We hire mobile robots to university and industrial labs for mapping and navigation work. We need an eight-wheel mecanum research rover that survives careless drivers and goes straight out on the next hire.

1. Volume is 100 a year. Aim for EUR 4,500 a unit, without the battery, lidar and camera, which we supply.
2. It carries 30 kg on a flat deck no more than 200 mm above the floor, with at least ten M4 fixing points.
3. Ready to run, it is at most 850 mm long, 700 mm wide and 300 mm high, and weighs at most 25 kg.
4. Fully laden, it reaches 1.5 m/s on the level and drives up a 5 degree ramp with an attendant.
5. Fully laden, it crosses a 10 mm door sill with every wheel still on the floor.
6. It takes our stock battery: 22.2 V, 5 Ah, 124 x 71 x 42 mm, T-plug. A customer changes it without tools. One charge lasts a 4 hour session in which the rover mostly stands.
7. It carries our lidar (79 mm across, 38 mm high, four M3 threads on 40 x 40 mm) and our depth camera (162 mm wide, on a tilting foot with one M6 thread). The lidar sees all round over the rover's own fittings.
8. A latching emergency stop works without software, halts the laden rover from full speed within 1 m, and does not restart it on release.
9. Our technician changes a damaged wheel drive in 30 minutes with hand tools, leaving the deck on.
10. Use is indoors, dry and dusty. No wheel part may break within 1,000 km.
11. The builder is a small machine shop with an assembly bench. It has no aluminium welder, and tooling money for a few small parts only.

The designer's answer:

**What eight wheels must carry**

I size loads at the brief's limits: 25 kg of rover and 30 kg of payload weigh 540 N, or 67 N a wheel. A 5 degree ramp pulls back with 540 × sin 5° = 47 N. With about 10 N of rolling drag, each wheel needs 57 N × 0.076 m / 8 = 0.54 N m.

The worst wheel load comes when a wheel rises to its stop. Its two springs then push with 86 N, and wheel and carrier add about 13 N, so I use 100 N. At a friction of 0.6 the side force is 60 N.

A payload 100 mm off centre loads one corner wheel more: by 294 × 100 / (8 × 282) = 13 N if it stands to the side, by 294 × 100 × 307 / (4 × (307² + 129²)) = 20 N if it stands fore or aft, and by √(13² + 20²) = 24 N at worst between the two. That is 36% on top of 67 N, and I expect it to bring wheel plates of 2 mm over their fatigue strength. So they are 3 mm thick, which cuts their stress by a third at least: to 1.36 / 1.5 = 0.91 of what 2 mm would bear with the payload in the middle.

**Four choices that set the layout**

| Question | Taken | Alternative | Why it loses |
|---|---|---|---|
| Wheel size | 152 mm | 203 mm | Four in a row with 26 mm gaps take 4 × 203 + 3 × 26 = 890 mm; the limit is 850 |
| Keeping wheels down | Two equal arms per wheel | Rigid frame | A 10 mm sill lifts neighbouring wheels |
| | | One swinging arm per wheel | 24 mm of rise on a 152 mm arm leans the wheel 9° off its rollers |
| Frame | Bolted slotted profile | Welded tube | The shop has no aluminium welder, and a bent post would cost the whole frame |
| Wheel support | Own bearing, with a coupling | Wheel on the gearbox shaft | Side force alone, 60 N × 76 mm, puts over 400 N on each end of the gearbox's 11 mm long shaft bearing |

The rows stand at 129 and 307 mm either side of the middle. The wider middle bay takes the battery, power board and computer on a low tray, which keeps the deck at 177 mm.

**A frame that needs no jig**

Two 20 × 40 side rails lie flat, with eight 20 × 20 cross rails between them, one 48 mm either side of each axle. Under each cross rail hang two 100 mm posts, one for each side's wheel. Solid 5 mm dowels in the profiles' cores locate every cross rail and post, so bench fitters need no jig to place the wheels.

**Wheel stations that come off from below**

Each wheel has its own station: two posts, two arms, carrier, gearmotor, shocks and hanger. Four gusset screws and two hanger screws hold it to the frame, all driven from below.

The arms are 70 mm long and 52 mm apart. From the unladen pose a wheel drops 3.5 mm and rises 24 mm to rubber stops. Sixteen springs of 1.5 N/mm sink 294 / (16 × 1.5) = 12 mm under the payload, which leaves 12 mm for a 10 mm sill.

The carrier is two cheeks joined by a motor plate and a bearing plate. Tongues on the plates enter pockets in the cheeks with 0.15 mm of play, and bring gearbox and bearing in line within about 0.2 mm.

**Torque from motor to floor**

- Need: 0.54 N m on the ramp; 188 rpm for 1.5 m/s.
- Gearmotor: 24 V, 60 W, 1:27, rated 0.98 N m. Held to 230 rpm, it gives π × 0.152 × 230 / 60 = 1.83 m/s. Its current limit allows 6.3 N m for 0.2 s.
- Coupling: an Oldham type, 6 N m rated and 12 N m peak. Its disc slides when the two shafts are out of line, so only its friction pushes the gearbox's shaft sideways.
- Bearing: a sealed double-row 3903. It sees 100 N × 48 mm + 60 N × 76 mm = 9.4 N m. Its contact lines meet the axis about 15 mm apart, so tilting alone puts about 620 N on each row.

**Rollers by the thousand, most of the rest without tools**

A rover has 120 rollers, so the shop needs 12,000 a year. At two minutes each, turning them would take four machine hours a rover. The price therefore puts the tooling money into rollers, their axles and the pivot screws. Flat parts start from laser-cut or milled plate, and the frame from stock profile.

| Pieces | Material | Process and what it asks |
|---|---|---|
| Rails, posts | aluminium 6063-T6 | Sawn stock profile; holes only in slot floors and ends |
| Deck, tray, wheel plates, camera plate | aluminium 5052-H32 | Laser; tray and wheel plates bent, with an inner radius of one thickness |
| Links, arm plates | aluminium 6061-T6 | Laser from plate, then faced, drilled or tapped |
| Cheeks, motor and bearing plates, hangers | aluminium 6061-T6 | Milled; round pocket corners |
| Hub | aluminium 6061-T6 | Turned, flat milled |
| Pivot screws, roller axles | bolt steel 23MnB4 | Headed, threads rolled, hardened |
| Pivot spacers, shock sleeves | free-cutting steel 11SMnPb30 | Turned |
| Springs | stainless steel 304 | Coiled |
| Wheel spacer | PA6 | Turned |
| Roller core and tread | PA6, TPE | Moulded, then overmoulded; core tapers 0.6° each way |
| Controllers, power board | FR4 | Etched, assembled |

Gearmotors, bearings, couplings, shocks, bushes, brackets, computer, display and buttons are bought.

**Power, stop and leads**

The battery lies on the tray between two rubber pads, under two hook-and-loop straps. It lifts out over the power board and through the deck's opening.

Two controllers hang under the frame, each between the four motors it serves. Motor leads run slack to a clip on a post, so wheel travel doesn't pull the controllers' plugs. On the power board, sockets with different jobs take plugs of a different type or pin count.

Two stop buttons in series feed the relay coils. Pressing either cuts both motor rails and shorts every motor. The relays close again only on a fresh command.

**Building and mending it**

1. Load the rails with slot nuts and close the frame on its dowels.
2. Build each station on the bench. Lock the coupling only after the cheeks have drawn the hub into place.
3. Raise the stations into the frame and screw on the dressed deck.
4. Lay the leads; fit controllers and tray from below; plug in.
5. Fit the wheels, then the battery.

To change a station, unplug its leads and undo six screws. The four middle stations also need the tray off, because its lips lie under their posts.

**Against the brief**

- Price: not costed; that is due before release, against EUR 4,500. Stock profile, brushed gearmotors and tools for small parts only serve it.
- Payload of 30 kg: to be tested. It belongs mid-deck: 100 mm off centre, it sinks a corner wheel's springs by 24 / (2 × 1.5) = 8 mm more, which leaves 4 mm for a 10 mm sill. Unless you agree to keep it mid-deck, which I have yet to ask, the springs must be stiffer.
- Deck: met, 181 mm of 200 over screw heads, with twelve M4 points where ten are asked. Ten of them are plain holes that need a washer and nut from below.
- Size: met, 766 mm long, 627 mm wide with the arms level, 255 mm high, within 850 × 700 × 300.
- Mass: met as drawn, 21.8 kg of 25, which leaves 3.2 kg for brakes and any bumpers.
- Speed and ramp: speed and climb met on rated figures, 1.83 m/s, and 0.98 N m against 0.54. Holding on the ramp is missed, as there is no holding brake. With its motors cut, the rover rolls slowly down a ramp, so park it on 1 degree at most, and chocked until its drag is measured: the pull there, 9.4 N, is too close to my 10 N. Before release it needs spring-applied brakes that hold it on the ramp, facing any way, with the power cut; they add cost and mass, and shorten the driving time. With the slope along one set of rollers only four wheels hold, each with 47 × 0.076 × cos 45° / 4 = 0.63 N m. The brakes' place on the motors, their current, and how they close in a stop from full speed have still to be worked out.
- Sill: travel met with the payload mid-deck, 12 mm. The climb is to be tested. Unladen, the second row would need 4.3 mm of drop and has 3.5, so it can lift briefly.
- Battery: fit met, 124 mm between pads 126 mm apart. Tool-free change missed: it works only with the deck's opening clear, and a payload bolted over it must come off first, with tools. As the payload belongs there, the battery must come out at the side before release, with its plug in reach from there. For that it must lie across the rover: the middle wheels leave 2 × 129 − 152 = 106 mm between them, enough for its 71 mm but not for its 124. Beside the power board the tray has only 175 − 80 = 95 mm for that length, so the tray's layout, the battery's hold and its leads have still to be worked out. Four hours is to be tested: 111 Wh / 4 h allows 28 W, and computer and sensors may take 20 W. That leaves 8 W for ten relay coils, the controllers and driving, whose draw I must add up first. I estimate 1.4 hours of steady driving.
- Sensors: fit met, on four M3 at 40 × 40 mm and one M6. The lower edge of the lidar's beam passes at 239 mm, over the fully tilted camera at 229 mm. A payload taller than 60 mm blocks its view aft.
- Stop: the buttons latch, cut the coils without software and restart nothing on release; the circuit must prove this on the bench. Halting on the level is to be tested; I estimate 0.5 m. On a ramp missed, as the rover rolls on without brakes.
- Drive change in 30 minutes: to be tested.
- 1,000 km: to be tested. It is 2.1 million wheel turns. I estimate at least ten million for the wheel plates when driven laden and sideways, with the payload up to 100 mm off centre. Rollers, axles and hub still need an estimate, as does the wheel screws' grip on the PA6 spacer, which creeps.
- Dry, dusty rooms: to be tested. The wheel bearings are sealed, but the boards are open: they need a coating against dust before release. Keep it off wet floors.
- Builder: met. Nothing is welded, and only four small parts need tools: roller core, tread, axle and pivot screw.
- Careless drivers: not shown. The wheels stand out furthest and meet walls first. Before release I must calculate what they, the arms and posts bear at 1.83 m/s, and add bumpers if that is too little.

The model doesn't have three changes needed before release yet: it has no brakes, its boards are uncoated, and its battery still lifts out through the deck.

design.py (build123d, millimetres) builds the pieces and their assembly, and ends with product, the parts list, where each made piece names the folder of its shop programs. Its other words: bodies: what moves as one, the first standing still; joins: how the copies of a body hold; joints: a tree, each at 0 in the pose drawn; stops: copies that meet at the end of a range; loops: pins that close a linkage; couples: gears, screws, belts and cables; rolls: how it runs on the floor; springs: their two ends; cables: drawn only; order: each copy with the way it comes from, and how far; show: about six seconds of the product at work; along: threaded on before the wire is fixed; carries: the load of its use; yearly: how many are made in a year; spec: the ratings, loads, sizes and flows of such a product; drives: what moves each axis; tools: tool points with their payload. Part 1 of 3:

FILE: design.py
"""Eight-wheel mecanum research rover with independent suspension. The camera end is -y, the robot's left is +x."""
import math

from build123d import *


# ---- Frame: aluminium profile of the 20 series, slot 6
PROFILE = 20
SLOT, LIP, SLOT_ROOM, SLOT_WALL, SLOT_DEEP, SLOT_FLOOR = 6.2, 1.6, 11, 1.8, 6.2, 5.4
CORE_HOLE, PROFILE_EDGE, PROFILE_WEB = 4.2, 1.5, 1.6
FRAME_L, CROSS_L, POST_L = 730, 390, 100
RAIL_TOP = 174
RAIL_LOW = RAIL_TOP - PROFILE
INNER_SLOT_X = CROSS_L / 2 + PROFILE / 2
OUTER_SLOT_X = INNER_SLOT_X + PROFILE
POST_X = 130
POST_Y = 48  # from an axle to each of its two posts
OUTER_AXLE, INNER_AXLE = 307, 129
AXLES = (-OUTER_AXLE, -INNER_AXLE, INNER_AXLE, OUTER_AXLE)
END_RAIL_Y, BAY_RAIL_Y = OUTER_AXLE + POST_Y, INNER_AXLE - POST_Y
CROSS_RAILS = [y + s * POST_Y for y in AXLES for s in (-1, 1)]
GUSSET_T = 3
GUSSET = (28, (18,), 26)  # length of a leg, its holes, its key
CORNER_BRACKET = (40, (12, 32), 22)  # two screws in each leg, as a stalled wheel twists its cross rail with 16 N m
PIN_D, PIN_L, PIN_OUT = 5, 20, 9  # solid dowels ISO 2338 m6 in the cores locate each post and cross rail
PIN_SEAT, PIN_HOLE = 4.98, 5.2  # reamed in its own bar, where it is pressed in; drilled in the other, where it slips in by hand
LOCATING_HOLE, LOCATING_DEEP = 5.1, 9.5  # in a slot's floor, for a pivot's tip
POST_TAP = 10  # M5 in each post's foot; four of them carry the tray
CLEAR = {2.5: 2.9, 3: 3.4, 4: 4.5, 5: 5.5, 6: 6.6}  # clearance holes, ISO 273
PITCH = {2.5: 0.45, 3: 0.5, 4: 0.7, 5: 0.8, 6: 1}
WASHER = (4.3, 9, 0.8)  # ISO 7089 M4: bore, outside, thickness
RELIEF_L, RELIEF_DEEP = 1.5, 1.4  # a thread's relief under a shoulder, in pitches: its length, and how far its diameter is under the thread's
EDGE = 0.3  # edge break and lead-in of machined pieces

# ---- Deck and what stands on it
DECK_W, DECK_T, DECK_CORNER = 440, 3, 2
DECK_TOP = RAIL_TOP + DECK_T
OPENING = (154, 146)
DECK_SIDE_SCREWS = [(s * INNER_SLOT_X, y) for s in (1, -1) for y in (-END_RAIL_Y, -188, 0, 188, END_RAIL_Y)]
DECK_CROSS_SCREWS = [(0, s * END_RAIL_Y) for s in (1, -1)] + [(s * 88, e * (OUTER_AXLE - POST_Y)) for s in (1, -1) for e in (1, -1)]
PAYLOAD_SLOT_HOLES = [(0, s * BAY_RAIL_Y) for s in (1, -1)]  # M4, each over a nut in its rail's slot
PAYLOAD_HOLES = [(s * x, y) for s in (1, -1) for x, y in ((101, 65), (88, 192), (88, -192), (136, -35), (136, -105))]  # M4, with room for a washer beside the rails
BUTTON_Y, STOP_X, BUTTON_HOLE = 300, 48, 22.3  # 22 mm pilot devices, IEC 60947-5-1
BUTTON_D, BARREL_L, STOP_TRAVEL, MUSHROOM_D = 22, 16, 4, 40
LOW_COLLAR, TALL_COLLAR, TALL_NECK = (25, 13, 1.2), (30, 7, 3), 27  # diameter, height, blend
LOW_STOP_H, TALL_STOP_H, STOP_DEEP, STOP_TERMINAL = 25, 31, 40, 4
SWITCH_HEAD, SWITCH_BUTTON, SWITCH_TRAVEL, SWITCH_DEEP, SWITCH_TABS, SWITCH_TAB_L = (25, 2.2), 17, 3, 30, 5.5, 7
JACK_AT, JACK_HOLE = (0, 334), 8.2
DISPLAY_AT, DISPLAY_WINDOW, DISPLAY_PITCH, DISPLAY_DROP, DISPLAY_LEAD = (-135, 303), (26, 13), 23.5, 3, (0, -9, -7.2)
CLINCH_HOLE = 4.2  # for self-clinching standoffs M2.5 and M3
SUNK_HEAD = 6.72  # ISO 10642 M3
LIDAR_Y, LIDAR_D, LIDAR_H, LIDAR_PILLAR, LIDAR_PITCH = -246, 79, 38, 40, (40, 40)
LIDAR_SEAM, LIDAR_WALL, LIDAR_LEAD = 9.3, 2, (0, LIDAR_D / 2 + 4, 5.2)
GROMMET_Y, GROMMET_HOLE = -221, 20
CAMERA, CAMERA_Y, CAMERA_NOSE = (162, 40, 27), -325, 15  # width, depth, height; its hinge; from there to its front
CAMERA_PLATE, CAMERA_PLATE_T, CAMERA_PITCH, CAMERA_PILLAR = (66, 34), 2, (54, 20), 5
CAMERA_HINGE, CAMERA_LIFT, CAMERA_PAD, CAMERA_FOOT_W, CAMERA_TILT, CAMERA_TAP = 6, 3.5, 2, 44, 30, 6.5
LENSES, CAMERA_GRIP, CAMERA_BEZEL, CAMERA_BAND, CAMERA_LAMP = (-30, 16, 41), 14, 4, 3, (-73, -4)
CAMERA_LEAD = (62, CAMERA[1] - CAMERA_NOSE + CAMERA_GRIP, CAMERA_LIFT + CAMERA[2] / 2)

# ---- Suspension: two equal arms to each wheel
WHEEL_D = 152
AXLE_Z = WHEEL_D / 2
LINK_L, LINK_H, LINK_T, LINK_EYE = 70, 14, 5.6, 16  # faced from plate of 6, so that the pivots keep their end play
ARM_GAP, ARM_DROP = 52, 16  # between the two arms; inner pivots over the outer ones, unladen
INNER_PIVOTS = {"lower": AXLE_Z + ARM_DROP - ARM_GAP / 2, "upper": AXLE_Z + ARM_DROP + ARM_GAP / 2}
DROOP = math.degrees(math.asin(ARM_DROP / LINK_L))
CARRIER_X = POST_X + LINK_L * math.cos(math.radians(DROOP))
REBOUND, BUMP = -3, 20  # the arms' travel in degrees: unladen, a wheel can drop 3.5 mm, and rise 24 mm to its rubber stops
PLAY = 0.2
BUSH_D, BUSH_OD, BUSH_L, BUSH_FLANGE, BUSH_T, BUSH_PRESS = 8, 10, 5.5, 15, 1, 0.04
SPACER_D, SPACER_L, SPACER_BORE = 14, 5, 5.2
PIVOT_D, PIVOT_L, PIVOT_THREAD_L, PIVOT_HEAD_D, PIVOT_HEAD_H, PIVOT_KEY, PIVOT_SOCKET = 7.97, 8, 13, 11.5, 3.5, 4, 2.5
PIVOT_SCREW = (PIVOT_HEAD_D, PIVOT_HEAD_H, PIVOT_KEY, PIVOT_SOCKET, PIVOT_D, PIVOT_L, 5, PIVOT_THREAD_L)  # M5, class 10.9; the journal is ground to h9
LINK_OUT = POST_Y - PROFILE / 2 - SPACER_L - PLAY - BUSH_T  # faces, from the axle
LINK_IN = LINK_OUT - LINK_T
ARM_T, ARM_END, ARM_SCREW = 6, 10, 16  # arm plate: thickness; its ends and its screws from the pivots
NOTCH_W, NOTCH_END, ARM_TAP = 33, 45, 7.5  # room for the motor
CHEEK_T, POCKET_FLOOR, POCKET_PLAY = 6, 4.5, 0.15  # the floor is measured from the outer face, so that the plate's tolerance goes inward
TONGUE_L, TONGUE_H, TONGUE_R, TONGUE_STEP = 32, 2, 2.5, 0.3  # milled on the plates' edges; in their pockets they put bearing and gearbox in line
CHEEK_OUT = LINK_IN - BUSH_T - PLAY
CHEEK_IN = CHEEK_OUT - CHEEK_T
CHEEK_LOBE, CHEEK_END, SHOCK_FOOT = 8, 47, (22, -30)  # from the middle between the outer pivots
PLATE_W, PLATE_H, PLATE_SCREW, PLATE_TAP = 2 * (CHEEK_OUT - POCKET_FLOOR), 38, 12, 6.5
MOTOR_FACE, MOTOR_PLATE_T, BEARING_FACE, BEARING_PLATE_T = -6, 6, 44, 15
PILOT_SEAT, PILOT_DEEP, SHAFT_HOLE = 22.1, 2.5, 14  # in the motor plate, for the pilot of a 36 mm planetary gearbox
BEARING_D, BEARING_OD, BEARING_W, BEARING_RACE = 17, 30, 10, 21.2  # 3903, double-row angular contact, sealed
BEARING_JOURNAL, BEARING_SEAT, BEARING_LIP = 17.01, 29.98, 27  # m5 and N7
BORE_CLIP_D, BORE_CLIP_W, BORE_CLIP_T, BORE_CLIP_EDGE = 31.4, 1.3, 1.2, 2.1  # DIN 472 for a bore of 30
BEARING_SUNK = BORE_CLIP_EDGE + BORE_CLIP_W
HANGER_W, HANGER_L, HANGER_T, HANGER_LUG, HANGER_DROP, HANGER_SCREW = 16, 116, 5, 6, 13, 52  # the foot lies under the rail
SHOCK_Y, EYE_D, EYE_W = 38, 10, 6
SLEEVE_D, SLEEVE_PIN, SLEEVE_PLAY, SLEEVE_BORE, EYE_FLOAT = 10, 6, 0.06, 4.2, 0.5
SLEEVE_COLLAR, SLEEVE_L = SHOCK_Y - CHEEK_OUT - EYE_W / 2 - EYE_FLOAT, SHOCK_Y - CHEEK_OUT + EYE_W / 2 + EYE_FLOAT
SHOCK_D, SHOCK_BODY, SHOCK_BORE, ROD_D = 15, 50, 12, 3
SHOCK_SEAM, SHOCK_CEILING = 12, 9  # from the upper eye: the cap's seam, and the oil's room
BUFFER_D, BUFFER_L = 10, 6  # rubber on the rod; the piston has room for it to give by half
SPRING_OD, SPRING_WIRE, SPRING_COILS, SPRING_FREE, SPRING_L, SPRING_SEAT = 20, 1.8, 10, 68.5, 64, 11  # 1.5 N/mm: the sixteen carry the 11 kg that are sprung at this length, and 30 kg more take 12 mm

# ---- Gearmotor: 24 V, 60 W, planetary 1:27
MOTOR_D, GEARBOX_L, CAN_L, ENCODER_L = 36, 31, 66, 17
MOTOR_PILOT, MOTOR_PCD, SHAFT_D, SHAFT_L, SHAFT_FLAT, FLAT_L = 22, 28, 8, 20, 3, 15
MODULE, SUN_TEETH, RING_TEETH = 0.6, 11, 46
STAGE_RATIO = 1 + RING_TEETH / SUN_TEETH
ENCODER_LOBE, ENCODER_LEAN, END_BELL = 23, 45, 4
ENCODER_SCREWS, ENCODER_SCREW, ENCODER_HEAD = [(9, 10), (9, -10)], (2, 18), (3.6, 1.4)  # diameter, length; diameter, height

# ---- Oldham coupling from the gearbox's shaft to the hub
# Its disc slides on both tenons, so the 0.2 by which gearbox and wheel bearing may be out of line, and the hub's tilt under load, put no standing force on the gearbox.
# Only the disc's friction reaches the shaft: 15 N at the rated torque, 40 N at a laden wheel's grip.
COUPLING_D, COUPLING_L, COUPLING_HALF, TENON_W, TENON_H, DISC_BORE, DISC_PLAY = 26, 25.6, 8, 6, 4, 14, 0.2
COUPLING_ROOM = 1  # to the motor plate and to the hub's shoulder; the carrier's and the coupling's sizes take 0.8 of the two at worst
COUPLING_X = MOTOR_FACE + MOTOR_PLATE_T + COUPLING_ROOM
SET_SCREW_L = 5

# ---- Wheel
WHEEL_X = 83.5  # from the outer pivots to its middle
ROLLERS, ROLLER_D, ROLLER_L, ROLLER_ANGLE = 15, 19, 38, 45
ROLLER_R = (WHEEL_D - ROLLER_D) / 2
CORE_D, CORE_BORE, CORE_L = 10, 4.2, 38.8
TAB_GAP = CORE_L + 0.8
STAR_T, STAR_GAP, STAR_BEND, BEND_K = 3, 44, 3, 0.38
STAR_HOLE, TAB_ROOT, TAB_TOP, TAB_R, TAB_HOLE, RELIEF_R = 26.3, 55, 73, 5, 4.1, 2.5
TAB_REACH = (STAR_GAP / 2 - TAB_GAP / 2 * math.cos(math.radians(ROLLER_ANGLE))) / math.sin(math.radians(ROLLER_ANGLE))
BEND_LEAD = STAR_BEND * math.tan(math.radians(ROLLER_ANGLE / 2))
BEND_Y = TAB_GAP / 2 / math.sin(math.radians(ROLLER_ANGLE)) - STAR_GAP / 2 - BEND_LEAD  # where a tab's bend begins
BOLT_PCD, RIM_PCD, BOLT_HOLES = 47.5, 92, 6
WHEEL_SPACER_D, WHEEL_PILOT, WHEEL_BORE = 58, 26, 22
WHEEL_PILOT_L = STAR_T - 0.3  # so that the hub bears on the plate
AXLE_D, AXLE_L, AXLE_THREAD_L, AXLE_HEAD_D, AXLE_HEAD_H, AXLE_KEY, AXLE_SOCKET = 3.9, TAB_GAP + 2 * STAR_T, 5.5, 6.5, 2.4, 2.5, 1.6
ROLLER_AXLE = (AXLE_HEAD_D, AXLE_HEAD_H, AXLE_KEY, AXLE_SOCKET, AXLE_D, AXLE_L, 3, AXLE_THREAD_L)  # M3, class 10.9
WHEEL_TURN = (57, 8, 30, 107)
HUB_FACE = WHEEL_X - STAR_GAP / 2 - STAR_T
HUB_L, HUB_FLANGE_D, HUB_FLANGE_T, HUB_PILOT_D, HUB_PILOT_L, HUB_NECK = 40, 58, 9, 21.9, 4, 19  # its end stays 4.5 from the gearbox's shaft
TAIL_D, TAIL_FLAT, TAIL_PLAY = 12, 4.5, 0.03  # the hub's end, in the coupling's D bore
TAIL_ROOT = COUPLING_X + COUPLING_L + COUPLING_ROOM - HUB_FACE
HUB_SHOULDER = BEARING_FACE - BEARING_SUNK - HUB_FACE
CIRCLIP_D, CIRCLIP_W, CIRCLIP_T, CIRCLIP_EDGE = 16.2, 1.1, 1, 1.2  # DIN 471 for a shaft of 17

# ---- Electrics
TRAY_L, TRAY_W, TRAY_T, TRAY_Z = 350, 138, 2, 64
TRAY_TOP, TRAY_LIP, TRAY_DROP = TRAY_Z + TRAY_T, BAY_RAIL_Y + PROFILE / 2, TRAY_Z - (RAIL_LOW - POST_L)  # its lips lie under the posts
TRAY_SCREWS = (2 * POST_X, 2 * BAY_RAIL_Y)
BATTERY, BATTERY_X, STRAP_Y, STRAP_W, STRAP_T = (71, 124, 42), 128, 32, 20, 1.5
BATTERY_LIFT, BATTERY_OUT_X, PAD_D, PAD_T = 42, 40, 20, 8  # its way out; the rubber pads that stop it fore and aft
BOARD_T, BOARD_CORNER, STANDOFF_L = 1.6, 3, 8
POWER_X, POWER_BOARD, POWER_PITCH = 28, (104, 116), (94, 106)
POWER_PLUGS = {"battery": (26, 0), "front": (-31, -9), "rear": (-31, 9), "computer": (-46, -36), "front link": (-46, -15), "rear link": (-46, -2),
               "stop": (-46, 10), "switch": (-46, 23), "charge": (-46, 38)}  # all but the battery's lie beside its way out
T_PLUG, T_PITCH, T_SOCKET_H, T_HOLE = (8, 14, 16), 7, 7, 4.3
COMPUTER_X, COMPUTER, COMPUTER_PITCH = -70, (85, 56), (58, 49)
CONTROLLER_Y, CONTROLLER, CONTROLLER_DROP = (OUTER_AXLE + INNER_AXLE) / 2, (164, 96), 10
CONTROLLER_PITCH = (104, OUTER_AXLE - INNER_AXLE - 2 * POST_Y)
MOTOR_PLUG, ENCODER_PLUG = (77.5, 20), (32, 41)  # one of each in every quarter of a controller
CONTROLLER_PLUGS = {"supply": (0, 41), "can": (-16, 41), "serial": (16, 41), "link": (-14, -42), "display": (13, -42)}
PLUG_H = {"XT60": 24, "XT30": 18, "Mini-Fit": 21, "Micro-Fit": 17, "VH": 11, "XH": 8, "PH": 7}  # where a lead leaves each kind of plug, from its board's underside
PLUG_PITCH = {"XT60": 7.2, "XT30": 5, "Micro-Fit": 3, "VH": 3.96, "XH": 2.5}
USB_X, USB_PORTS, USB_SHELL, USB_PLUG_L = -54.5, {"lidar": (-19, 14), "camera": (-1, 14), "serial": (-19, 6), "spare": (-1, 6)}, (12.4, 5, 8), 22  # USB A
INLET_AT, INLET, INLET_SHELL = (21, 25), (9, 7, 3.2), (8.3, 2.4, 6.2)  # USB C
HEADER_AT, HEADER_PITCH, HEADER_BASE, HEADER_PIN = (0, -24.5), 2.54, 2.5, (0.64, 0.64, 6)  # 2 x 20 pins
CLIP_X, CAN_CLIP_X, CLIP_D, CLIP_T, CLIP_SCREW = -30, -83, 12, 1.2, 14
LEAD_CLIP_Z, LEAD_CLIP_D, LEAD_CLIP_SCREW = 110, 6, 10
ACCESS_D = 9  # in the tray's lips, under the clips' screws: the clips open, and the deck comes off with its leads, while the tray stays on
ACCESS_HOLES = [(x, s * BAY_RAIL_Y) for x in (CLIP_X - CLIP_SCREW, CAN_CLIP_X + LEAD_CLIP_SCREW) for s in (1, -1)]

UP = (Align.CENTER, Align.CENTER, Align.MIN)
DOWN = (Align.CENTER, Align.CENTER, Align.MAX)


def polar(r, angle):
    return r * math.cos(math.radians(angle)), r * math.sin(math.radians(angle))


def corners(pitch, x=0, y=0):
    return [(x + i * pitch[0] / 2, y + j * pitch[1] / 2) for i in (1, -1) for j in (1, -1)]


def turned(*points):
    """Half the section of a round piece, from (radius, z) points."""
    with BuildSketch(Plane.XZ) as half:
        with BuildLine():
            Polyline(*points, close=True)
        make_face()
    return half.sketch


def outline(*points):
    """A flat shape from its corners (x, y), or (x, y, radius) where they are round."""
    with BuildSketch() as flat:
        with BuildLine():
            Polyline(*[p[:2] for p in points], close=True)
        make_face()
        for x, y, radius in (p for p in points if len(p) == 3):
            fillet(flat.vertices().sort_by_distance((x, y, 0))[0], radius)
    return flat.sketch


def hexagon(flats, z):
    with BuildSketch(Plane.XY.offset(z)) as flat:
        RegularPolygon(flats / 2, 6, major_radius=False)
    return flat.sketch


def seat(at, axis, x=None):
    """The place whose z runs along axis."""
    return Location(Plane(origin=at, x_dir=x, z_dir=axis))


def shock_span(lift=0):
    """From a shock's lower eye to its upper one, (x, z), with the arms lifted by so many degrees."""
    reach, drop = polar(LINK_L, DROOP - lift)
    return OUTER_SLOT_X - POST_X - reach - SHOCK_FOOT[0], RAIL_LOW - HANGER_DROP - (AXLE_Z + ARM_DROP - drop + SHOCK_FOOT[1])


SHOCK_LONG, SHOCK_L, SHOCK_SHORT = (math.hypot(*shock_span(lift)) for lift in (REBOUND, 0, BUMP))
COLLAR_Z = SPRING_SEAT + SPRING_L - SHOCK_L


# ======== Frame

def profile_section(cells):
    """20 x 20 (one cell) or 20 x 40 (two) T-slot section."""
    top = PROFILE / 2
    half = [(SLOT / 2, top + 1), (SLOT / 2, top - LIP), (SLOT_ROOM / 2, top - LIP), (SLOT_ROOM / 2, top - LIP - SLOT_WALL), (SLOT_FLOOR / 2, top - SLOT_DEEP)]
    groove = outline(*[(-x, y) for x, y in half], *half[::-1])
    with BuildSketch() as section:
        RectangleRounded(cells * PROFILE, PROFILE, PROFILE_EDGE)
        for x in ((0,) if cells == 1 else (-top, top)):
            with Locations((x, 0)):
                Circle(CORE_HOLE / 2, mode=Mode.SUBTRACT)
            with Locations(*[Location((x, 0), turn) for turn in (0, 90, 180, 270) if turn != (90 if x > 0 else 270) or cells == 1]):
                add(groove, mode=Mode.SUBTRACT)
        if cells == 2:  # the void between the two cores
            neck, wide = top - SLOT_ROOM / 2 - PROFILE_WEB, SLOT_DEEP
            side = [(neck, LIP - top), (neck, -SLOT_ROOM / 2 - 0.4), (wide, -SLOT_FLOOR / 2), (wide, SLOT_FLOOR / 2), (neck, SLOT_ROOM / 2 + 0.4), (neck, top - LIP)]
            add(outline(*side, *[(-x, -y) for x, y in side]), mode=Mode.SUBTRACT)
    return section.sketch


SIDE_RAIL_HOLES = [seat((-PROFILE, 0, y), (-1, 0, 0)) for y in CROSS_RAILS]
CROSS_RAIL_HOLES = [seat((0, -PROFILE / 2, s * POST_X), (0, -1, 0)) for s in (1, -1)]
CROSS_RAIL_PINS = [seat((0, 0, s * CROSS_L / 2), (0, 0, s)) for s in (1, -1)]
POST_HOLES = [seat((PROFILE / 2, 0, z - RAIL_LOW + POST_L / 2), (1, 0, 0)) for z in INNER_PIVOTS.values()]
POST_PIN, POST_FOOT = (seat((0, 0, s * POST_L / 2), (0, 0, s)) for s in (1, -1))
PIN_DEEP = PIN_L - PIN_OUT + 1


def drilled(d, deep, mouth=0):
    """A blind hole under z = 0, with the drill's point, and a lead-in where the metal begins, at the depth mouth."""
    with BuildPart() as hole:
        revolve(turned((0, -mouth), (d / 2 + EDGE, -mouth), (d / 2, -mouth - EDGE), (d / 2, -deep), (0, -deep - 0.3 * d)))
        if mouth:
            Cylinder(d / 2 + EDGE, mouth, align=DOWN)
    return hole.part


def profile_bar(cells, length, size, holes, pins=()):
    """holes: of that size, in the slots' floors; pins: the dowels' seats in the core."""
    with BuildPart() as bar:
        extrude(profile_section(cells), amount=length / 2, both=True)
        with Locations(*holes):
            add(drilled(size, LOCATING_DEEP, SLOT_DEEP), mode=Mode.SUBTRACT)
        for place in pins:
            with Locations(place):
                add(drilled(PIN_SEAT, PIN_DEEP), mode=Mode.SUBTRACT)
    return bar.part


def make_side_rail():
    return profile_bar(2, FRAME_L, PIN_HOLE, SIDE_RAIL_HOLES)


def make_cross_rail():
    return profile_bar(1, CROSS_L, PIN_HOLE, CROSS_RAIL_HOLES, CROSS_RAIL_PINS)


def make_post():
    with BuildPart() as post:
        add(profile_bar(1, POST_L, LOCATING_HOLE, POST_HOLES, [POST_PIN]))
        with Locations(POST_FOOT):
            Cylinder(5 / 2, POST_TAP, align=DOWN, mode=Mode.SUBTRACT)  # M5
    return post.part


def make_gusset(leg, holes, key):
    """Die-cast bracket with two ribs: its legs lie along x and z."""
    with BuildPart() as gusset:
        with BuildSketch(Plane.XZ):
            add(outline((0, 0), (leg, 0), (leg, GUSSET_T), (GUSSET_T, leg), (0, leg)))
        extrude(amount=PROFILE / 2, both=True)
        with Locations((GUSSET_T, 0, GUSSET_T)):
            Box(leg, PROFILE - 5, leg, align=(Align.MIN, Align.CENTER, Align.MIN), mode=Mode.SUBTRACT)
        with Locations(Location(), seat((0, 0, 0), (1, 0, 0), (0, 0, 1))):
            with Locations(*[(at, 0, 0) for at in holes]):
                Cylinder(CLEAR[5] / 2, 2 * GUSSET_T, mode=Mode.SUBTRACT)
            with Locations((key, 0, 0)):
                Box(3, SLOT - 0.3, 1.2, align=DOWN)  # in the slot
    return gusset.part


LIDAR_SCREWS = corners(LIDAR_PITCH, 0, LIDAR_Y)


def deck_blank():
    with BuildSketch() as blank:
        RectangleRounded(DECK_W, FRAME_L, DECK_CORNER)
        RectangleRounded(*OPENING, DECK_CORNER, mode=Mode.SUBTRACT)
        with Locations(DISPLAY_AT):
            RectangleRounded(*DISPLAY_WINDOW, 1, mode=Mode.SUBTRACT)
        for d, spots in (
            (CLEAR[4], DECK_SIDE_SCREWS + DECK_CROSS_SCREWS + PAYLOAD_SLOT_HOLES + PAYLOAD_HOLES),
            (CLEAR[3], corners(CAMERA_PITCH, 0, CAMERA_Y)),
            (BUTTON_HOLE, [(x, BUTTON_Y) for x in (-STOP_X, 0, STOP_X)]),
            (CLINCH_HOLE, corners((DISPLAY_PITCH, DISPLAY_PITCH), *DISPLAY_AT)),
            (JACK_HOLE, [JACK_AT]),
            (GROMMET_HOLE, [(0, GROMMET_Y)]),
        ):
            with Locations(*spots):
                Circle(d / 2, mode=Mode.SUBTRACT)
    return blank.sketch


def make_deck():
    with BuildPart() as deck:
        extrude(deck_blank(), amount=DECK_T)
        with Locations(*[seat((x, y, 0), (0, 0, -1)) for x, y in LIDAR_SCREWS]):
            CounterSinkHole(CLEAR[3] / 2, SUNK_HEAD / 2, counter_sink_angle=90)  # two of them lie over a cross rail
    return deck.part


def tray_holes():
    """What is cut from the tray's floor: clinch holes and the straps' slots."""
    with BuildSketch() as holes:
        with Locations(*corners(POWER_PITCH, POWER_X), *corners(COMPUTER_PITCH, COMPUTER_X)):
            Circle(CLINCH_HOLE / 2)
        with Locations(*corners((BATTERY[0] + 3, 2 * STRAP_Y), BATTERY_X)):
            SlotCenterToCenter(STRAP_W + 1, 3, rotation=90)
    return holes.sketch


def make_tray():
    """A hat section along x, bent with an inner radius of one thickness; z = 0 is its floor's underside."""
    w, t, low = TRAY_W / 2, TRAY_T, -TRAY_DROP
    half = [(w, t, 2 * t), (w, low, t), (TRAY_LIP, low), (TRAY_LIP, low - t), (w - t, low - t, 2 * t), (w - t, 0, t)]
    with BuildPart() as tray:
        with BuildSketch(Plane.YZ):
            add(outline(*half, *[(-y, *rest) for y, *rest in half[::-1]]))
        extrude(amount=TRAY_L / 2, both=True)
        rims = tray.edges().filter_by(Axis.Z).group_by(Axis.Y)
        fillet(rims[0] + rims[-1], 2 * t)
        extrude(tray_holes(), amount=t, mode=Mode.SUBTRACT)
        with Locations(*corners(TRAY_SCREWS)):
            Hole(CLEAR[5] / 2)
        with Locations(*ACCESS_HOLES):
            Hole(ACCESS_D / 2)
    return tray.part


def make_shock_hanger():
    """z = 0 lies on the side rail. The foot runs on behind both shocks, so that the rail backs it up."""
    with BuildPart() as hanger:
        Box(HANGER_W, HANGER_L, HANGER_T, align=UP)
        with BuildSketch(*[Plane.XZ.offset(s * (CHEEK_OUT - HANGER_LUG / 2)) for s in (1, -1)]):
            Rectangle(HANGER_W, HANGER_DROP, align=(Align.CENTER, Align.MIN))
            with Locations((0, HANGER_DROP)):
                Circle(HANGER_W / 2)
                Circle(4 / 2, mode=Mode.SUBTRACT)  # M4
        extrude(amount=HANGER_LUG / 2, both=True)
        with Locations((0, HANGER_SCREW), (0, -HANGER_SCREW)):
            Hole(CLEAR[5] / 2)
    return hanger.part


def make_camera_plate():
    with BuildPart() as plate:
        with BuildSketch():
            RectangleRounded(*CAMERA_PLATE, 4)
            Circle(CLEAR[6] / 2, mode=Mode.SUBTRACT)
            with Locations(*corners(CAMERA_PITCH)):
                Circle(CLEAR[3] / 2, mode=Mode.SUBTRACT)
        extrude(amount=CAMERA_PLATE_T)
    return plate.part


# ======== Suspension

def make_link():
    with BuildPart() as link:
        with BuildSketch() as flat:
            Rectangle(LINK_L, LINK_H, align=(Align.MIN, Align.CENTER))
            with Locations((0, 0), (LINK_L, 0)):
                Circle(LINK_EYE / 2)
            fillet([v for v in flat.vertices() if abs(abs(v.Y) - LINK_H / 2) < 0.01], 6)
            with Locations((0, 0), (LINK_L, 0)):
                Circle(BUSH_OD / 2, mode=Mode.SUBTRACT)  # H7 for the bushes
            with Locations((ARM_SCREW, -ARM_T / 2), (LINK_L - ARM_SCREW, -ARM_T / 2)):
                Circle(CLEAR[3] / 2, mode=Mode.SUBTRACT)
        extrude(amount=LINK_T)
        chamfer(link.edges().filter_by(GeomType.CIRCLE).filter_by(lambda e: abs(e.radius - BUSH_OD / 2) < 0.01), EDGE)
    return link.part


def make_arm_plate():
    """Ties an arm's two links together. x is measured from the inner pivot."""
    with BuildPart() as plate:
        with BuildSketch():
            with Locations((LINK_L / 2, 0)):
                Rectangle(LINK_L - 2 * ARM_END, 2 * LINK_IN)
            SlotOverall(2 * NOTCH_END, NOTCH_W, mode=Mode.SUBTRACT)
        extrude(amount=-ARM_T)
        for s in (1, -1):
            for x, deep in ((ARM_SCREW, LINK_IN), (LINK_L - ARM_SCREW, ARM_TAP)):
                with Locations(seat((x, s * LINK_IN, -ARM_T / 2), (0, -s, 0))):
                    Cylinder(3 / 2, deep, align=UP, mode=Mode.SUBTRACT)  # M3
    return plate.part


CHEEK_POCKETS = ((MOTOR_FACE + MOTOR_PLATE_T / 2, MOTOR_PLATE_T), (BEARING_FACE - BEARING_PLATE_T / 2, BEARING_PLATE_T))  # each plate's middle and thickness
CHEEK_SCREWS = [(x, s * PLATE_SCREW) for x, _ in CHEEK_POCKETS for s in (1, -1)]
CHEEK_PIVOTS = [(0, ARM_GAP / 2), (0, -ARM_GAP / 2)]


def tongue(thick, play=0):
    """The outline of a plate's tongue, or with play that of its pocket."""
    with BuildSketch() as flat:
        RectangleRounded(thick - 2 * TONGUE_STEP + play, TONGUE_L + play, TONGUE_R + play / 2)
    return flat.sketch


def make_cheek():
    """Side of a wheel carrier: x outward, y up, the pockets in its top face."""
    top, waist, foot = ARM_GAP / 2 + CHEEK_LOBE, PLATE_H / 2 + 1, SHOCK_FOOT[1] - 6
    with BuildPart() as cheek:
        with BuildSketch():
            add(outline((-CHEEK_LOBE, top, 7), (-CHEEK_LOBE, foot, 7), (SHOCK_FOOT[0] + 6, foot, 6), (SHOCK_FOOT[0] + 10, -waist, 5),
                        (CHEEK_END, -waist, 3), (CHEEK_END, waist, 3), (12, waist, 5), (6, top, 7)))
            for d, spots in ((5, CHEEK_PIVOTS), (4, [SHOCK_FOOT]), (CLEAR[3], CHEEK_SCREWS)):  # M5, M4, clearance
                with Locations(*spots):
                    Circle(d / 2, mode=Mode.SUBTRACT)
        extrude(amount=-CHEEK_T)
        with BuildSketch():
            for x, thick in CHEEK_POCKETS:
                with Locations((x, 0)):
                    add(tongue(thick, POCKET_PLAY))
        extrude(amount=POCKET_FLOOR - CHEEK_T, mode=Mode.SUBTRACT)
    return cheek.part


def make_mirrored_cheek():
    with BuildPart() as cheek:
        add(make_cheek())
        mirror(about=Plane.XZ, mode=Mode.REPLACE)
    return cheek.part


def carrier_plate(thick):
    """Stands in the pockets of both cheeks, with two M3 threads in each tongue."""
    with BuildPart() as plate:
        Box(PLATE_W - 2 * TONGUE_H, PLATE_H, thick, align=DOWN)
        with BuildSketch(Plane((0, 0, -thick / 2), (0, 0, 1), (1, 0, 0))):
            add(tongue(thick))
        extrude(amount=PLATE_W / 2, both=True)
        ends = plate.edges().group_by(Axis.X)
        chamfer(ends[0] + ends[-1], EDGE)
        with Locations(*[seat((x, y, -thick / 2), (-x, 0, 0)) for x, y in corners((PLATE_W, 2 * PLATE_SCREW))]):
            Cylinder(3 / 2, PLATE_TAP, align=UP, mode=Mode.SUBTRACT)
    return plate.part


MOTOR_SCREWS = [polar(MOTOR_PCD / 2, 90 * k) for k in range(4)]


def make_motor_plate():
    """The gearbox lies on z = 0. Its screws are sunk in the other face, clear of the coupling."""
    with BuildPart() as plate:
        add(carrier_plate(MOTOR_PLATE_T))
        CounterBoreHole(SHAFT_HOLE / 2, PILOT_SEAT / 2, PILOT_DEEP)
        chamfer(plate.edges().filter_by(GeomType.CIRCLE).group_by(Axis.Z)[-1], EDGE)
        with Locations(*[seat((x, y, -MOTOR_PLATE_T), (0, 0, -1)) for x, y in MOTOR_SCREWS]):
            CounterSinkHole(CLEAR[3] / 2, SUNK_HEAD / 2, counter_sink_angle=90)
    return plate.part


def make_bearing_plate():
    """A lip and a circlip hold the bearing both ways, as a mecanum wheel thrusts both ways."""
    with BuildPart() as plate:
        add(carrier_plate(BEARING_PLATE_T))
        CounterBoreHole(BEARING_LIP / 2, BEARING_SEAT / 2, BEARING_SUNK + BEARING_W)
        with Locations((0, 0, -BORE_CLIP_EDGE)):
            Cylinder(BORE_CLIP_D / 2, BORE_CLIP_W, align=DOWN, mode=Mode.SUBTRACT)
        chamfer(plate.edges().filter_by(GeomType.CIRCLE).group_by(Axis.Z)[-1], EDGE)
    return plate.part


def domed_screw(head_d, head_h, key, socket, journal_d, journal_l, thread, thread_l):
    """A headed shoulder screw with a hexagon socket; its head bears on z = 0."""
    tip, start, neck = -journal_l - thread_l, -journal_l - RELIEF_L * PITCH[thread], (thread - RELIEF_DEEP * PITCH[thread]) / 2
    with BuildPart() as screw:
        revolve(turned((0, head_h), (head_d / 2, head_h), (head_d / 2, 0), (journal_d / 2, 0), (journal_d / 2, -journal_l), (neck, -journal_l), (neck, start),
                       (thread / 2, start), (thread / 2, tip + 0.5), (thread / 2 - 0.5, tip), (0, tip)))
        fillet(screw.edges().filter_by(GeomType.CIRCLE).group_by(Axis.Z)[-1], head_d / 5)
        extrude(hexagon(key, head_h), amount=-socket, mode=Mode.SUBTRACT)
    return screw.part


def make_pivot_screw():
    return domed_screw(*PIVOT_SCREW)


def make_pivot_spacer():
    with BuildPart() as spacer:
        Cylinder(SPACER_D / 2, SPACER_L, align=UP)
        chamfer(spacer.edges().filter_by(GeomType.CIRCLE).group_by(Axis.Z)[-1], EDGE)
        Hole(SPACER_BORE / 2)
    return spacer.part


def make_shock_sleeve():
    """Stands a shock off its cheek or hanger, and is the pin in its eye."""
    pin = (SLEEVE_PIN - SLEEVE_PLAY) / 2
    with BuildPart() as sleeve:
        revolve(turned((SLEEVE_BORE / 2, 0), (SLEEVE_D / 2, 0), (SLEEVE_D / 2, SLEEVE_COLLAR - EDGE), (SLEEVE_D / 2 - EDGE, SLEEVE_COLLAR), (pin, SLEEVE_COLLAR),
                       (pin, SLEEVE_L - EDGE), (pin - EDGE, SLEEVE_L), (SLEEVE_BORE / 2, SLEEVE_L)))
    return sleeve.part


def make_spring():
    with BuildPart() as spring:
        Cylinder(SPRING_OD / 2, SPRING_L, align=UP)
        Hole(SPRING_OD / 2 - SPRING_WIRE)
    return spring.part


def shock_eye():
    with BuildPart() as eye:
        Cylinder(EYE_D / 2, EYE_W, rotation=(90, 0, 0))
        Box(EYE_D - 3, EYE_W, 8, align=DOWN)
        Cylinder(SLEEVE_PIN / 2, EYE_W, rotation=(90, 0, 0), mode=Mode.SUBTRACT)
    return eye.part


def make_shock_body():
    """Oil-filled cylinder with its screwed cap, hanging from the upper eye. The piston meets its lower end at full rebound."""
    r, guide = SHOCK_D / 2, 5 - SHOCK_BODY
    with BuildPart() as body:
        revolve(turned((0, -6.5), (r - 2, -6.5), (r, -8), (r, 0.5 - SHOCK_SEAM), (r - 0.5, -SHOCK_SEAM), (r, -0.5 - SHOCK_SEAM), (r, -34), (r - 0.5, -34.5),
                       (r - 0.5, guide), (r - 2.5, guide - 1), (r - 2.5, -SHOCK_BODY),
                       (ROD_D / 2 + 0.03, -SHOCK_BODY), (ROD_D / 2 + 0.03, guide), (SHOCK_BORE / 2, guide), (SHOCK_BORE / 2, -SHOCK_CEILING), (0, -SHOCK_CEILING)))
        add(shock_eye())
    return body.part


BUFFER_Z = SHOCK_SHORT - SHOCK_BODY - BUFFER_L


def make_shock_rod():
    """Piston, rod, spring seat and lower eye; z runs from the eye toward the body."""
    piston, spigot = SHOCK_LONG - SHOCK_BODY + 5, SPRING_OD / 2 - SPRING_WIRE - PLAY
    with BuildPart() as rod:
        revolve(turned((0, 6.5), (4, 6.5), (SPRING_OD / 2, SPRING_SEAT - 1.5), (SPRING_OD / 2, SPRING_SEAT), (spigot, SPRING_SEAT), (spigot, SPRING_SEAT + 2),
                       (BUFFER_D / 2, SPRING_SEAT + 2), (BUFFER_D / 2, BUFFER_Z), (ROD_D / 2, BUFFER_Z),
                       (ROD_D / 2, piston), (SHOCK_BORE / 2 - 0.05, piston), (SHOCK_BORE / 2 - 0.05, piston + 3), (0, piston + 3)))
        add(shock_eye(), rotation=(180, 0, 0))
    return rod.part


def make_bump_stop():
    """Meets the shock's body at full bump."""
    with BuildPart() as stop:
        add(make_ring(ROD_D, BUFFER_D, BUFFER_L))
        chamfer(stop.edges().group_by(Axis.Z)[-1].sort_by(SortBy.RADIUS)[-1], 1)
    return stop.part


def make_shock_collar():
    with BuildPart() as collar:
        Cylinder(SPRING_OD / 2, 4, align=UP)
        chamfer(collar.edges().group_by(Axis.Z)[-1], 1)
        Hole(SHOCK_D / 2)
    return collar.part


# ======== Gearmotor: z = 0 is the gearbox's face. Gears are drawn without teeth

SUN_R, RING_R = MODULE * SUN_TEETH / 2, MODULE * RING_TEETH / 2


def planet_carrier(z):
    """A carrier disc under z, with its three planets."""
    with BuildPart() as carrier:
        with Locations((0, 0, z)):
            Cylinder(RING_R - 1, 3, align=DOWN)
            with PolarLocations((SUN_R + RING_R) / 2, 3):
                Cylinder(1.5, 4, align=DOWN)
        with Locations((0, 0, z - 3.3)), PolarLocations((SUN_R + RING_R) / 2, 3):
            Cylinder((RING_R - SUN_R) / 2 - 0.1, 6, align=DOWN)
    return carrier.part


def make_gearbox():
    r, bore = MOTOR_D / 2, SHAFT_D / 2 + 0.03
    with BuildPart() as box:
        revolve(turned((bore, 2), (MOTOR_PILOT / 2, 2), (MOTOR_PILOT / 2, 0), (r - 0.4, 0), (r, -0.4), (r, -8), (r - 0.4, -8.3), (r, -8.6), (r, -GEARBOX_L),
                       (SUN_R + 1, -GEARBOX_L), (SUN_R + 1, -28.3), (RING_R, -28.3), (RING_R, -9), (bore, -9)))
        with PolarLocations(MOTOR_PCD / 2, 4):
            Cylinder(3 / 2, 7, align=DOWN, mode=Mode.SUBTRACT)
    return box.part


def make_output_shaft():
    with BuildPart() as shaft:
        revolve(turned((0, -9.2), (SHAFT_D / 2, -9.2), (SHAFT_D / 2, 2.1), (SHAFT_D / 2 + 1, 2.1), (SHAFT_D / 2 + 1, 2.9), (SHAFT_D / 2, 2.9),
                       (SHAFT_D / 2, SHAFT_L - 0.4), (SHAFT_D / 2 - 0.4, SHAFT_L), (0, SHAFT_L)))
        with Locations((SHAFT_FLAT, 0, SHAFT_L)):
            Box(SHAFT_D, SHAFT_D, FLAT_L, align=(Align.MIN, Align.CENTER, Align.MAX), mode=Mode.SUBTRACT)
        add(planet_carrier(-9.1))
    return shaft.part


def make_first_stage():
    with BuildPart() as stage:
        add(planet_carrier(-18.6))
        with Locations((0, 0, -18.6)):
            Cylinder(SUN_R, 6.3, align=UP)  # the second stage's sun
    return stage.part


def make_armature():
    front, back = -GEARBOX_L, -GEARBOX_L - CAN_L
    with BuildPart() as armature:
        revolve(turned((0, -21.8), (SUN_R, -21.8), (SUN_R, -28), (2, -28), (2, front - 3.1), (4, front - 3.1), (10, front - 9), (12, front - 9), (12, back + 19), (10, back + 19),
                       (5, back + 13), (5, back + 3.1), (2, back + 3.1), (2, back - 4), (4, back - 4), (4, back - 7), (0, back - 7)))  # sun, windings, commutator, encoder magnet
    return armature.part


def make_motor_can():
    r, front, back = MOTOR_D / 2, -GEARBOX_L, -GEARBOX_L - CAN_L
    seam = back + END_BELL
    with BuildPart() as can:
        revolve(turned((2.03, front), (r, front), (r, seam + 0.4), (r - 0.4, seam), (r, seam - 0.4), (r, back + 1), (r - 1, back), (2.03, back), (2.03, back + 3), (r - 1.5, back + 3), (r - 1.5, back + 18),
                       (12.4, back + 18), (12.4, front - 8), (r - 1.5, front - 8), (r - 1.5, front - 3), (2.03, front - 3)))  # with its magnets
        with Locations(*[(x, y, back) for x, y in ENCODER_SCREWS]):
            Cylinder(ENCODER_SCREW[0] / 2, 3, align=UP, mode=Mode.SUBTRACT)
    return can.part


def make_encoder():
    """Cap, sensor board and socket; z = 0 lies on the motor's back, and the leads leave toward +x."""
    with BuildPart() as cap:
        with BuildSketch() as plan:
            Circle(MOTOR_D / 2 - 1)
            add(outline((0, -MOTOR_D / 2 + 1), (ENCODER_LOBE, -12, 2), (ENCODER_LOBE, 12, 2), (0, MOTOR_D / 2 - 1)))
        extrude(amount=-ENCODER_L)
        Cylinder(MOTOR_D / 2 - 3, 9, align=DOWN, mode=Mode.SUBTRACT)
        with Locations((0, 0, -9)):
            Box(5, 5, 1, align=UP)  # magnetoresistive sensor
        with Locations((ENCODER_LOBE, 0, -ENCODER_L / 2)):
            Box(4, 16, 11, mode=Mode.SUBTRACT)
        with Locations(*[seat((x, y, -ENCODER_L), (0, 0, -1)) for x, y in ENCODER_SCREWS]):
            CounterBoreHole(ENCODER_SCREW[0] / 2 + 0.1, ENCODER_HEAD[0] / 2 + 0.1, ENCODER_HEAD[1])
    return cap.part


def make_encoder_screw():
    """Pan head with a cross recess; two hold the cap on the motor's end bell."""
    with BuildPart() as screw:
        Cylinder(ENCODER_HEAD[0] / 2, ENCODER_HEAD[1], align=UP)
        fillet(screw.edges().group_by(Axis.Z)[-1], 0.6)
        Cylinder(ENCODER_SCREW[0] / 2, ENCODER_SCREW[1], align=DOWN)
        with Locations(*[Location((0, 0, ENCODER_HEAD[1]), turn) for turn in (0, 90)]):
            Box(2, 0.5, 0.9, align=DOWN, mode=Mode.SUBTRACT)
    return screw.part


# ======== Wheel

def coupling_half(bore, flat, turn):
    """Its back lies on z = 0. The D bore (H7) carries the torque; the set screw stands opposite its flat, and presses that onto the shaft's."""
    with BuildPart() as half:
        Cylinder(COUPLING_D / 2, COUPLING_HALF + TENON_H, align=UP)
        chamfer(half.edges().group_by(Axis.Z)[0], 0.5)
        with Locations(Location((0, 0, COUPLING_HALF), turn)), GridLocations(0, COUPLING_D + TENON_W, 1, 2):
            Box(COUPLING_D, COUPLING_D, TENON_H, align=UP, mode=Mode.SUBTRACT)
        with BuildSketch():
            Circle(bore / 2)
            with Locations((flat, 0)):
                Rectangle(bore, bore, align=(Align.MIN, Align.CENTER), mode=Mode.SUBTRACT)
        extrude(amount=COUPLING_HALF + TENON_H, mode=Mode.SUBTRACT)
        Cone(bore / 2 + EDGE, 0, bore / 2 + EDGE, align=UP, mode=Mode.SUBTRACT)
        with Locations(seat((0, 0, COUPLING_HALF / 2), (-1, 0, 0))):
            Cylinder(4 / 2, COUPLING_D / 2, align=UP, mode=Mode.SUBTRACT)  # M4
    return half.part


def make_coupling_motor_half():
    return coupling_half(SHAFT_D, SHAFT_FLAT, 0)


def make_coupling_wheel_half():
    return coupling_half(TAIL_D, TAIL_FLAT, 90)


def make_coupling_disc():
    """A slot in each face, square to each other."""
    between = COUPLING_L - 2 * COUPLING_HALF
    with BuildPart() as disc:
        Cylinder(COUPLING_D / 2, between - 2 * DISC_PLAY)
        Hole(DISC_BORE / 2)
        with Locations(Location((0, 0, -between / 2), 0), Location((0, 0, between / 2), 90)):
            Box(COUPLING_D, TENON_W, 2 * (TENON_H + DISC_PLAY), mode=Mode.SUBTRACT)
    return disc.part


def make_hub():
    """z = 0 is the face that the wheel sits on. It runs in the wheel bearing alone, and the flat on its tail takes the torque from the coupling."""
    flange, journal, groove, tail = HUB_FLANGE_D / 2, BEARING_JOURNAL / 2, HUB_SHOULDER - BEARING_W, (TAIL_D - TAIL_PLAY) / 2
    with BuildPart() as hub:
        revolve(turned((0, HUB_PILOT_L), (HUB_PILOT_D / 2 - 0.5, HUB_PILOT_L), (HUB_PILOT_D / 2, HUB_PILOT_L - 0.5), (HUB_PILOT_D / 2, 0), (flange - 0.5, 0), (flange, -0.5),
                       (flange, 0.5 - HUB_FLANGE_T), (flange - 0.5, -HUB_FLANGE_T), (HUB_NECK / 2 + 3, -HUB_FLANGE_T), (HUB_NECK / 2, -HUB_FLANGE_T - 3), (HUB_NECK / 2, HUB_SHOULDER),
                       (journal, HUB_SHOULDER), (journal, groove), (CIRCLIP_D / 2, groove), (CIRCLIP_D / 2, groove - CIRCLIP_W), (journal, groove - CIRCLIP_W),
                       (journal, groove - CIRCLIP_W - CIRCLIP_EDGE), (journal - EDGE, TAIL_ROOT), (tail, TAIL_ROOT), (tail, 0.5 - HUB_L), (tail - 0.5, -HUB_L), (0, -HUB_L)))  # m5 for the 3903
        with Locations((TAIL_FLAT - TAIL_PLAY / 2, 0, TAIL_ROOT)):
            Box(TAIL_D, TAIL_D, HUB_L, align=(Align.MIN, Align.CENTER, Align.MAX), mode=Mode.SUBTRACT)
        with PolarLocations(BOLT_PCD / 2, BOLT_HOLES):
            Cylinder(4 / 2, HUB_FLANGE_T, align=DOWN, mode=Mode.SUBTRACT)  # M4
    return hub.part

def star_disc():
    """The part of a wheel plate that stays flat: a saw-tooth disc, with a round relief at each bend, where the roller's load enters it."""
    relief = (TAB_ROOT - RELIEF_R, BEND_Y)
    tooth = [(TAB_TOP, BEND_Y - 2), (TAB_TOP, BEND_Y), relief]  # the axle of the roller beside it goes in past its corner
    rim = [polar(math.hypot(x, y), math.degrees(math.atan2(y, x)) + k * 360 / ROLLERS) for k in range(ROLLERS) for x, y in tooth]
    with BuildSketch() as disc:
        add(outline(*rim))
        with PolarLocations(0, ROLLERS), Locations(relief):
            Circle(RELIEF_R, mode=Mode.SUBTRACT)
        Circle(STAR_HOLE / 2, mode=Mode.SUBTRACT)
        for pcd in (BOLT_PCD, RIM_PCD):
            with PolarLocations(pcd / 2, BOLT_HOLES):
                Circle(CLEAR[4] / 2, mode=Mode.SUBTRACT)
    return disc.sketch


def star_tab():
    """One tab, from the end of its bend (y = 0) to the eye for the roller's axle."""
    eye = Vector(ROLLER_R, TAB_REACH - BEND_LEAD)

    def tangent(x, side):
        to = Vector(x, 0) - eye
        return eye + Vector(polar(TAB_R, math.degrees(math.atan2(to.Y, to.X) + side * math.acos(TAB_R / to.length))))

    with BuildSketch() as tab:
        with BuildLine():
            Polyline(tangent(TAB_ROOT, -1), (TAB_ROOT, 0), (TAB_TOP, 0), tangent(TAB_TOP, 1))
            ThreePointArc(tangent(TAB_TOP, 1), eye + Vector(0, TAB_R), tangent(TAB_ROOT, -1))
        make_face()
        with Locations(eye):
            Circle(TAB_HOLE / 2, mode=Mode.SUBTRACT)
    return tab.sketch


def make_right_star():
    """Wheel plate of a right-hand wheel; its tabs bend down, toward the rollers."""
    bend = Axis((0, BEND_Y, -STAR_BEND), (-1, 0, 0))
    with BuildPart() as tab:
        with BuildSketch(Plane.XZ.offset(-BEND_Y)):
            with Locations((TAB_ROOT, 0)):
                Rectangle(TAB_TOP - TAB_ROOT, STAR_T, align=(Align.MIN, Align.MIN))
        revolve(axis=bend, revolution_arc=ROLLER_ANGLE)
        with BuildSketch(Plane(Pos(0, BEND_Y, -STAR_BEND) * Rot(-ROLLER_ANGLE, 0, 0) * Pos(0, 0, STAR_BEND))):
            add(star_tab())
        extrude(amount=STAR_T)
    with BuildPart() as star:
        extrude(star_disc(), amount=STAR_T, dir=(0, 0, 1))
        with PolarLocations(0, ROLLERS):
            add(tab.part)
    return star.part


def make_left_star():
    with BuildPart() as star:
        add(make_right_star())
        mirror(about=Plane.XZ, mode=Mode.REPLACE)
    return star.part


def make_wheel_spacer():
    with BuildPart() as spacer:
        Cylinder(WHEEL_SPACER_D / 2, STAR_GAP)
        Cylinder(WHEEL_PILOT / 2, STAR_GAP + 2 * WHEEL_PILOT_L)
        Hole(WHEEL_BORE / 2)
        rims = spacer.edges().filter_by(GeomType.CIRCLE).group_by(Axis.Z)
        chamfer(rims[0] + rims[-1], EDGE)
        with PolarLocations(BOLT_PCD / 2, BOLT_HOLES):
            Hole(CLEAR[4] / 2)
    return spacer.part


def make_roller_core():
    """Runs on the axle; its ends stand out of the tread and take the thrust."""
    with BuildPart() as core:
        end = CORE_D / 2 - CORE_L / 2 * math.tan(math.radians(0.6))
        revolve(turned((CORE_BORE / 2, -CORE_L / 2), (end, -CORE_L / 2), (CORE_D / 2, 0), (end, CORE_L / 2), (CORE_BORE / 2, CORE_L / 2)))
    return core.part


def roller_barrel():
    """Its crown makes the wheel round as the rollers follow one another."""
    crown = 2 * ROLLER_R + ROLLER_D / 2
    end = ROLLER_D / 2 - crown + math.sqrt(crown**2 - (ROLLER_L / 2) ** 2)
    with BuildPart() as barrel:
        with BuildSketch(Plane.XZ) as half:
            with BuildLine():
                Polyline((end, ROLLER_L / 2), (0, ROLLER_L / 2), (0, -ROLLER_L / 2), (end, -ROLLER_L / 2))
                ThreePointArc((end, -ROLLER_L / 2), (ROLLER_D / 2, 0), (end, ROLLER_L / 2))
            make_face()
            fillet(half.vertices().filter_by(lambda v: v.X > 1), 0.8)
        revolve()
    return barrel.part


def make_roller_tread():
    with BuildPart() as tread:
        add(roller_barrel())
        add(make_roller_core(), mode=Mode.SUBTRACT)
        Hole(CORE_BORE / 2 + 1)
    return tread.part


def make_roller_axle():
    """Its nut seats on the shoulder, so that the tabs aren't drawn onto the roller."""
    return domed_screw(*ROLLER_AXLE)


# ======== Boards

def bare_board(size, pitch):
    with BuildPart() as board:
        with BuildSketch():
            RectangleRounded(*size, BOARD_CORNER)
            with Locations(*corners(pitch)):
                Circle(3.2 / 2, mode=Mode.SUBTRACT)
        extrude(amount=BOARD_T)
    return board.part


def make_controller():
    return bare_board(CONTROLLER, CONTROLLER_PITCH)


def make_power_board():
    with BuildPart() as board:
        add(bare_board(POWER_BOARD, POWER_PITCH))
        with Locations(POWER_PLUGS["battery"]), GridLocations(0, T_PITCH, 1, 2):
            Hole(T_HOLE / 2)
    return board.part


# ======== Bought units

def make_battery():
    with BuildPart() as pack:
        Box(*BATTERY, align=UP)
        fillet(pack.edges().filter_by(Axis.Y), 4)
    return pack.part


def make_strap():
    """Hook-and-loop strap, round the battery and under the tray."""
    w, h = BATTERY[0] / 2, BATTERY[2]
    with BuildPart() as strap:
        with BuildSketch(Plane.XZ):
            add(outline((-w - STRAP_T, -TRAY_T - STRAP_T, STRAP_T), (w + STRAP_T, -TRAY_T - STRAP_T, STRAP_T), (w + STRAP_T, h + STRAP_T, 4 + STRAP_T), (-w - STRAP_T, h + STRAP_T, 4 + STRAP_T)))
            add(outline((-w, -TRAY_T), (w, -TRAY_T), (w, h, 4), (-w, h, 4)), mode=Mode.SUBTRACT)
        extrude(amount=STRAP_W / 2, both=True)
    return strap.part


def make_battery_pad():
    with BuildPart() as pad:
        Cone(0.42 * PAD_D, PAD_D / 2, PAD_T, align=DOWN)
    return pad.part


def t_blades(z, height):
    """The two blades of a T-plug, square to each other, so that it goes in one way only."""
    with BuildPart() as blades:
        with Locations(Location((0, T_PITCH / 2, z), 0), Location((0, -T_PITCH / 2, z), 90)):
            Box(4, 1.2, height, align=UP)
    return blades.part


def make_battery_socket():
    with BuildPart() as socket:
        Box(*T_PLUG[:2], T_SOCKET_H, align=UP)
        add(t_blades(-BOARD_T - 1, BOARD_T + 1 + T_SOCKET_H + 8))
    return socket.part


def make_battery_plug():
    with BuildPart() as plug:
        Box(*T_PLUG, align=UP)
        fillet(plug.edges().filter_by(Axis.Z), 1)
        add(t_blades(0, 8.5), mode=Mode.SUBTRACT)
    return plug.part


def make_computer():
    """Single-board computer; z = 0 is its board's underside, the origin the middle of its 58 x 49 holes, the USB sockets face -x."""
    with BuildPart() as computer:
        with BuildSketch():
            with Locations((-10, 0)):
                RectangleRounded(*COMPUTER, 3)
            with Locations(*corners(COMPUTER_PITCH)):
                Circle(2.7 / 2, mode=Mode.SUBTRACT)
        extrude(amount=BOARD_T)
        for x, y, size in ((-46, -19, (17, 14, 16)), (-46, -1, (17, 14, 16)), (-44, 18, (21, 16, 13.5)), (*HEADER_AT, (20 * HEADER_PITCH, 2 * HEADER_PITCH, HEADER_BASE)), (*INLET_AT, INLET), (2, 2, (30, 30, 3))):
            with Locations((x, y, BOARD_T)):
                Box(*size, align=UP)  # USB, network, pin header, supply, heat sink
        with Locations((*HEADER_AT, BOARD_T + HEADER_BASE)), GridLocations(HEADER_PITCH, HEADER_PITCH, 20, 2):
            Box(*HEADER_PIN, align=UP)
        with Locations((2, 2, BOARD_T + 3)), GridLocations(4.8, 0, 7, 1):
            Box(1.2, 30, 7, align=UP)
        with Locations(*[usb_port(name) for name in USB_PORTS]):
            Box(*USB_SHELL, align=DOWN, mode=Mode.SUBTRACT)
        with BuildSketch(INLET_MOUTH):
            SlotOverall(*INLET_SHELL[:2])
        extrude(amount=-INLET_SHELL[2], mode=Mode.SUBTRACT)
    return computer.part


INLET_MOUTH = Plane((INLET_AT[0], INLET_AT[1] + INLET[1] / 2, BOARD_T + INLET[2] / 2), (1, 0, 0), (0, 1, 0))


def usb_port(name):
    return seat((USB_X, *USB_PORTS[name]), (-1, 0, 0), (0, 1, 0))


def make_usb_plug():
    with BuildPart() as plug:
        Box(15, 7.6, USB_PLUG_L - 5, align=UP)
        fillet(plug.edges().filter_by(Axis.Z), 2)
        Cylinder(3, USB_PLUG_L, align=UP)
        Box(USB_SHELL[0], USB_SHELL[1] + 0.05, USB_SHELL[2], align=DOWN)  # the socket's springs give
    return plug.part


def make_supply_plug():
    """USB C: it fits the computer's supply inlet only, and is right either way up."""
    with BuildPart() as plug:
        Box(12, 6.4, USB_PLUG_L - 5, align=UP)
        fillet(plug.edges().filter_by(Axis.Z), 2.5)
        Cylinder(2.6, USB_PLUG_L, align=UP)
        with BuildSketch():
            SlotOverall(INLET_SHELL[0] + 0.04, INLET_SHELL[1] + 0.04)  # the socket's springs give
        extrude(amount=-INLET_SHELL[2])
    return plug.part


def make_display():
    """z = 0 is the face of its board that carries the glass."""
    with BuildPart() as display:
        with BuildSketch():
            RectangleRounded(28, 28, 1)
            with Locations(*corners((DISPLAY_PITCH, DISPLAY_PITCH))):
                Circle(2.7 / 2, mode=Mode.SUBTRACT)
        extrude(amount=-1.2)
        Box(27, 17, DISPLAY_DROP - 0.3, align=UP)
        with Locations(DISPLAY_LEAD):
            Box(12, 6, 6, align=UP)
    return display.part


def make_lidar_base():
    r = LIDAR_D / 2
    with BuildPart() as base:
        revolve(turned((0, 0), (r - 1, 0), (r, 1), (r, LIDAR_SEAM - EDGE), (r - EDGE, LIDAR_SEAM), (r - LIDAR_WALL, LIDAR_SEAM), (r - LIDAR_WALL, 9),
                       (5, 9), (5, 17.1), (6, 17.1), (6, 18), (0, 18)))  # with the scanner's spindle
        with Locations(*corners(LIDAR_PITCH)):
            Cylinder(3 / 2, 7, align=UP, mode=Mode.SUBTRACT)
        with Locations(seat(LIDAR_LEAD, (0, 1, 0))):
            Cylinder(3.5, 5, align=DOWN)  # cable grip
    return base.part


def make_lidar_dome():
    r, ceiling = LIDAR_D / 2, LIDAR_H - LIDAR_WALL
    with BuildPart() as dome:
        revolve(turned((r - LIDAR_WALL, LIDAR_SEAM), (r - EDGE, LIDAR_SEAM), (r, LIDAR_SEAM + EDGE), (r, LIDAR_H), (1.5, LIDAR_H), (0, LIDAR_H - 0.5), (0, ceiling), (r - LIDAR_WALL, ceiling)))
        fillet(dome.edges().filter_by(GeomType.CIRCLE).group_by(Axis.Z)[-1].sort_by(SortBy.RADIUS)[-1], 2.5)
    return dome.part
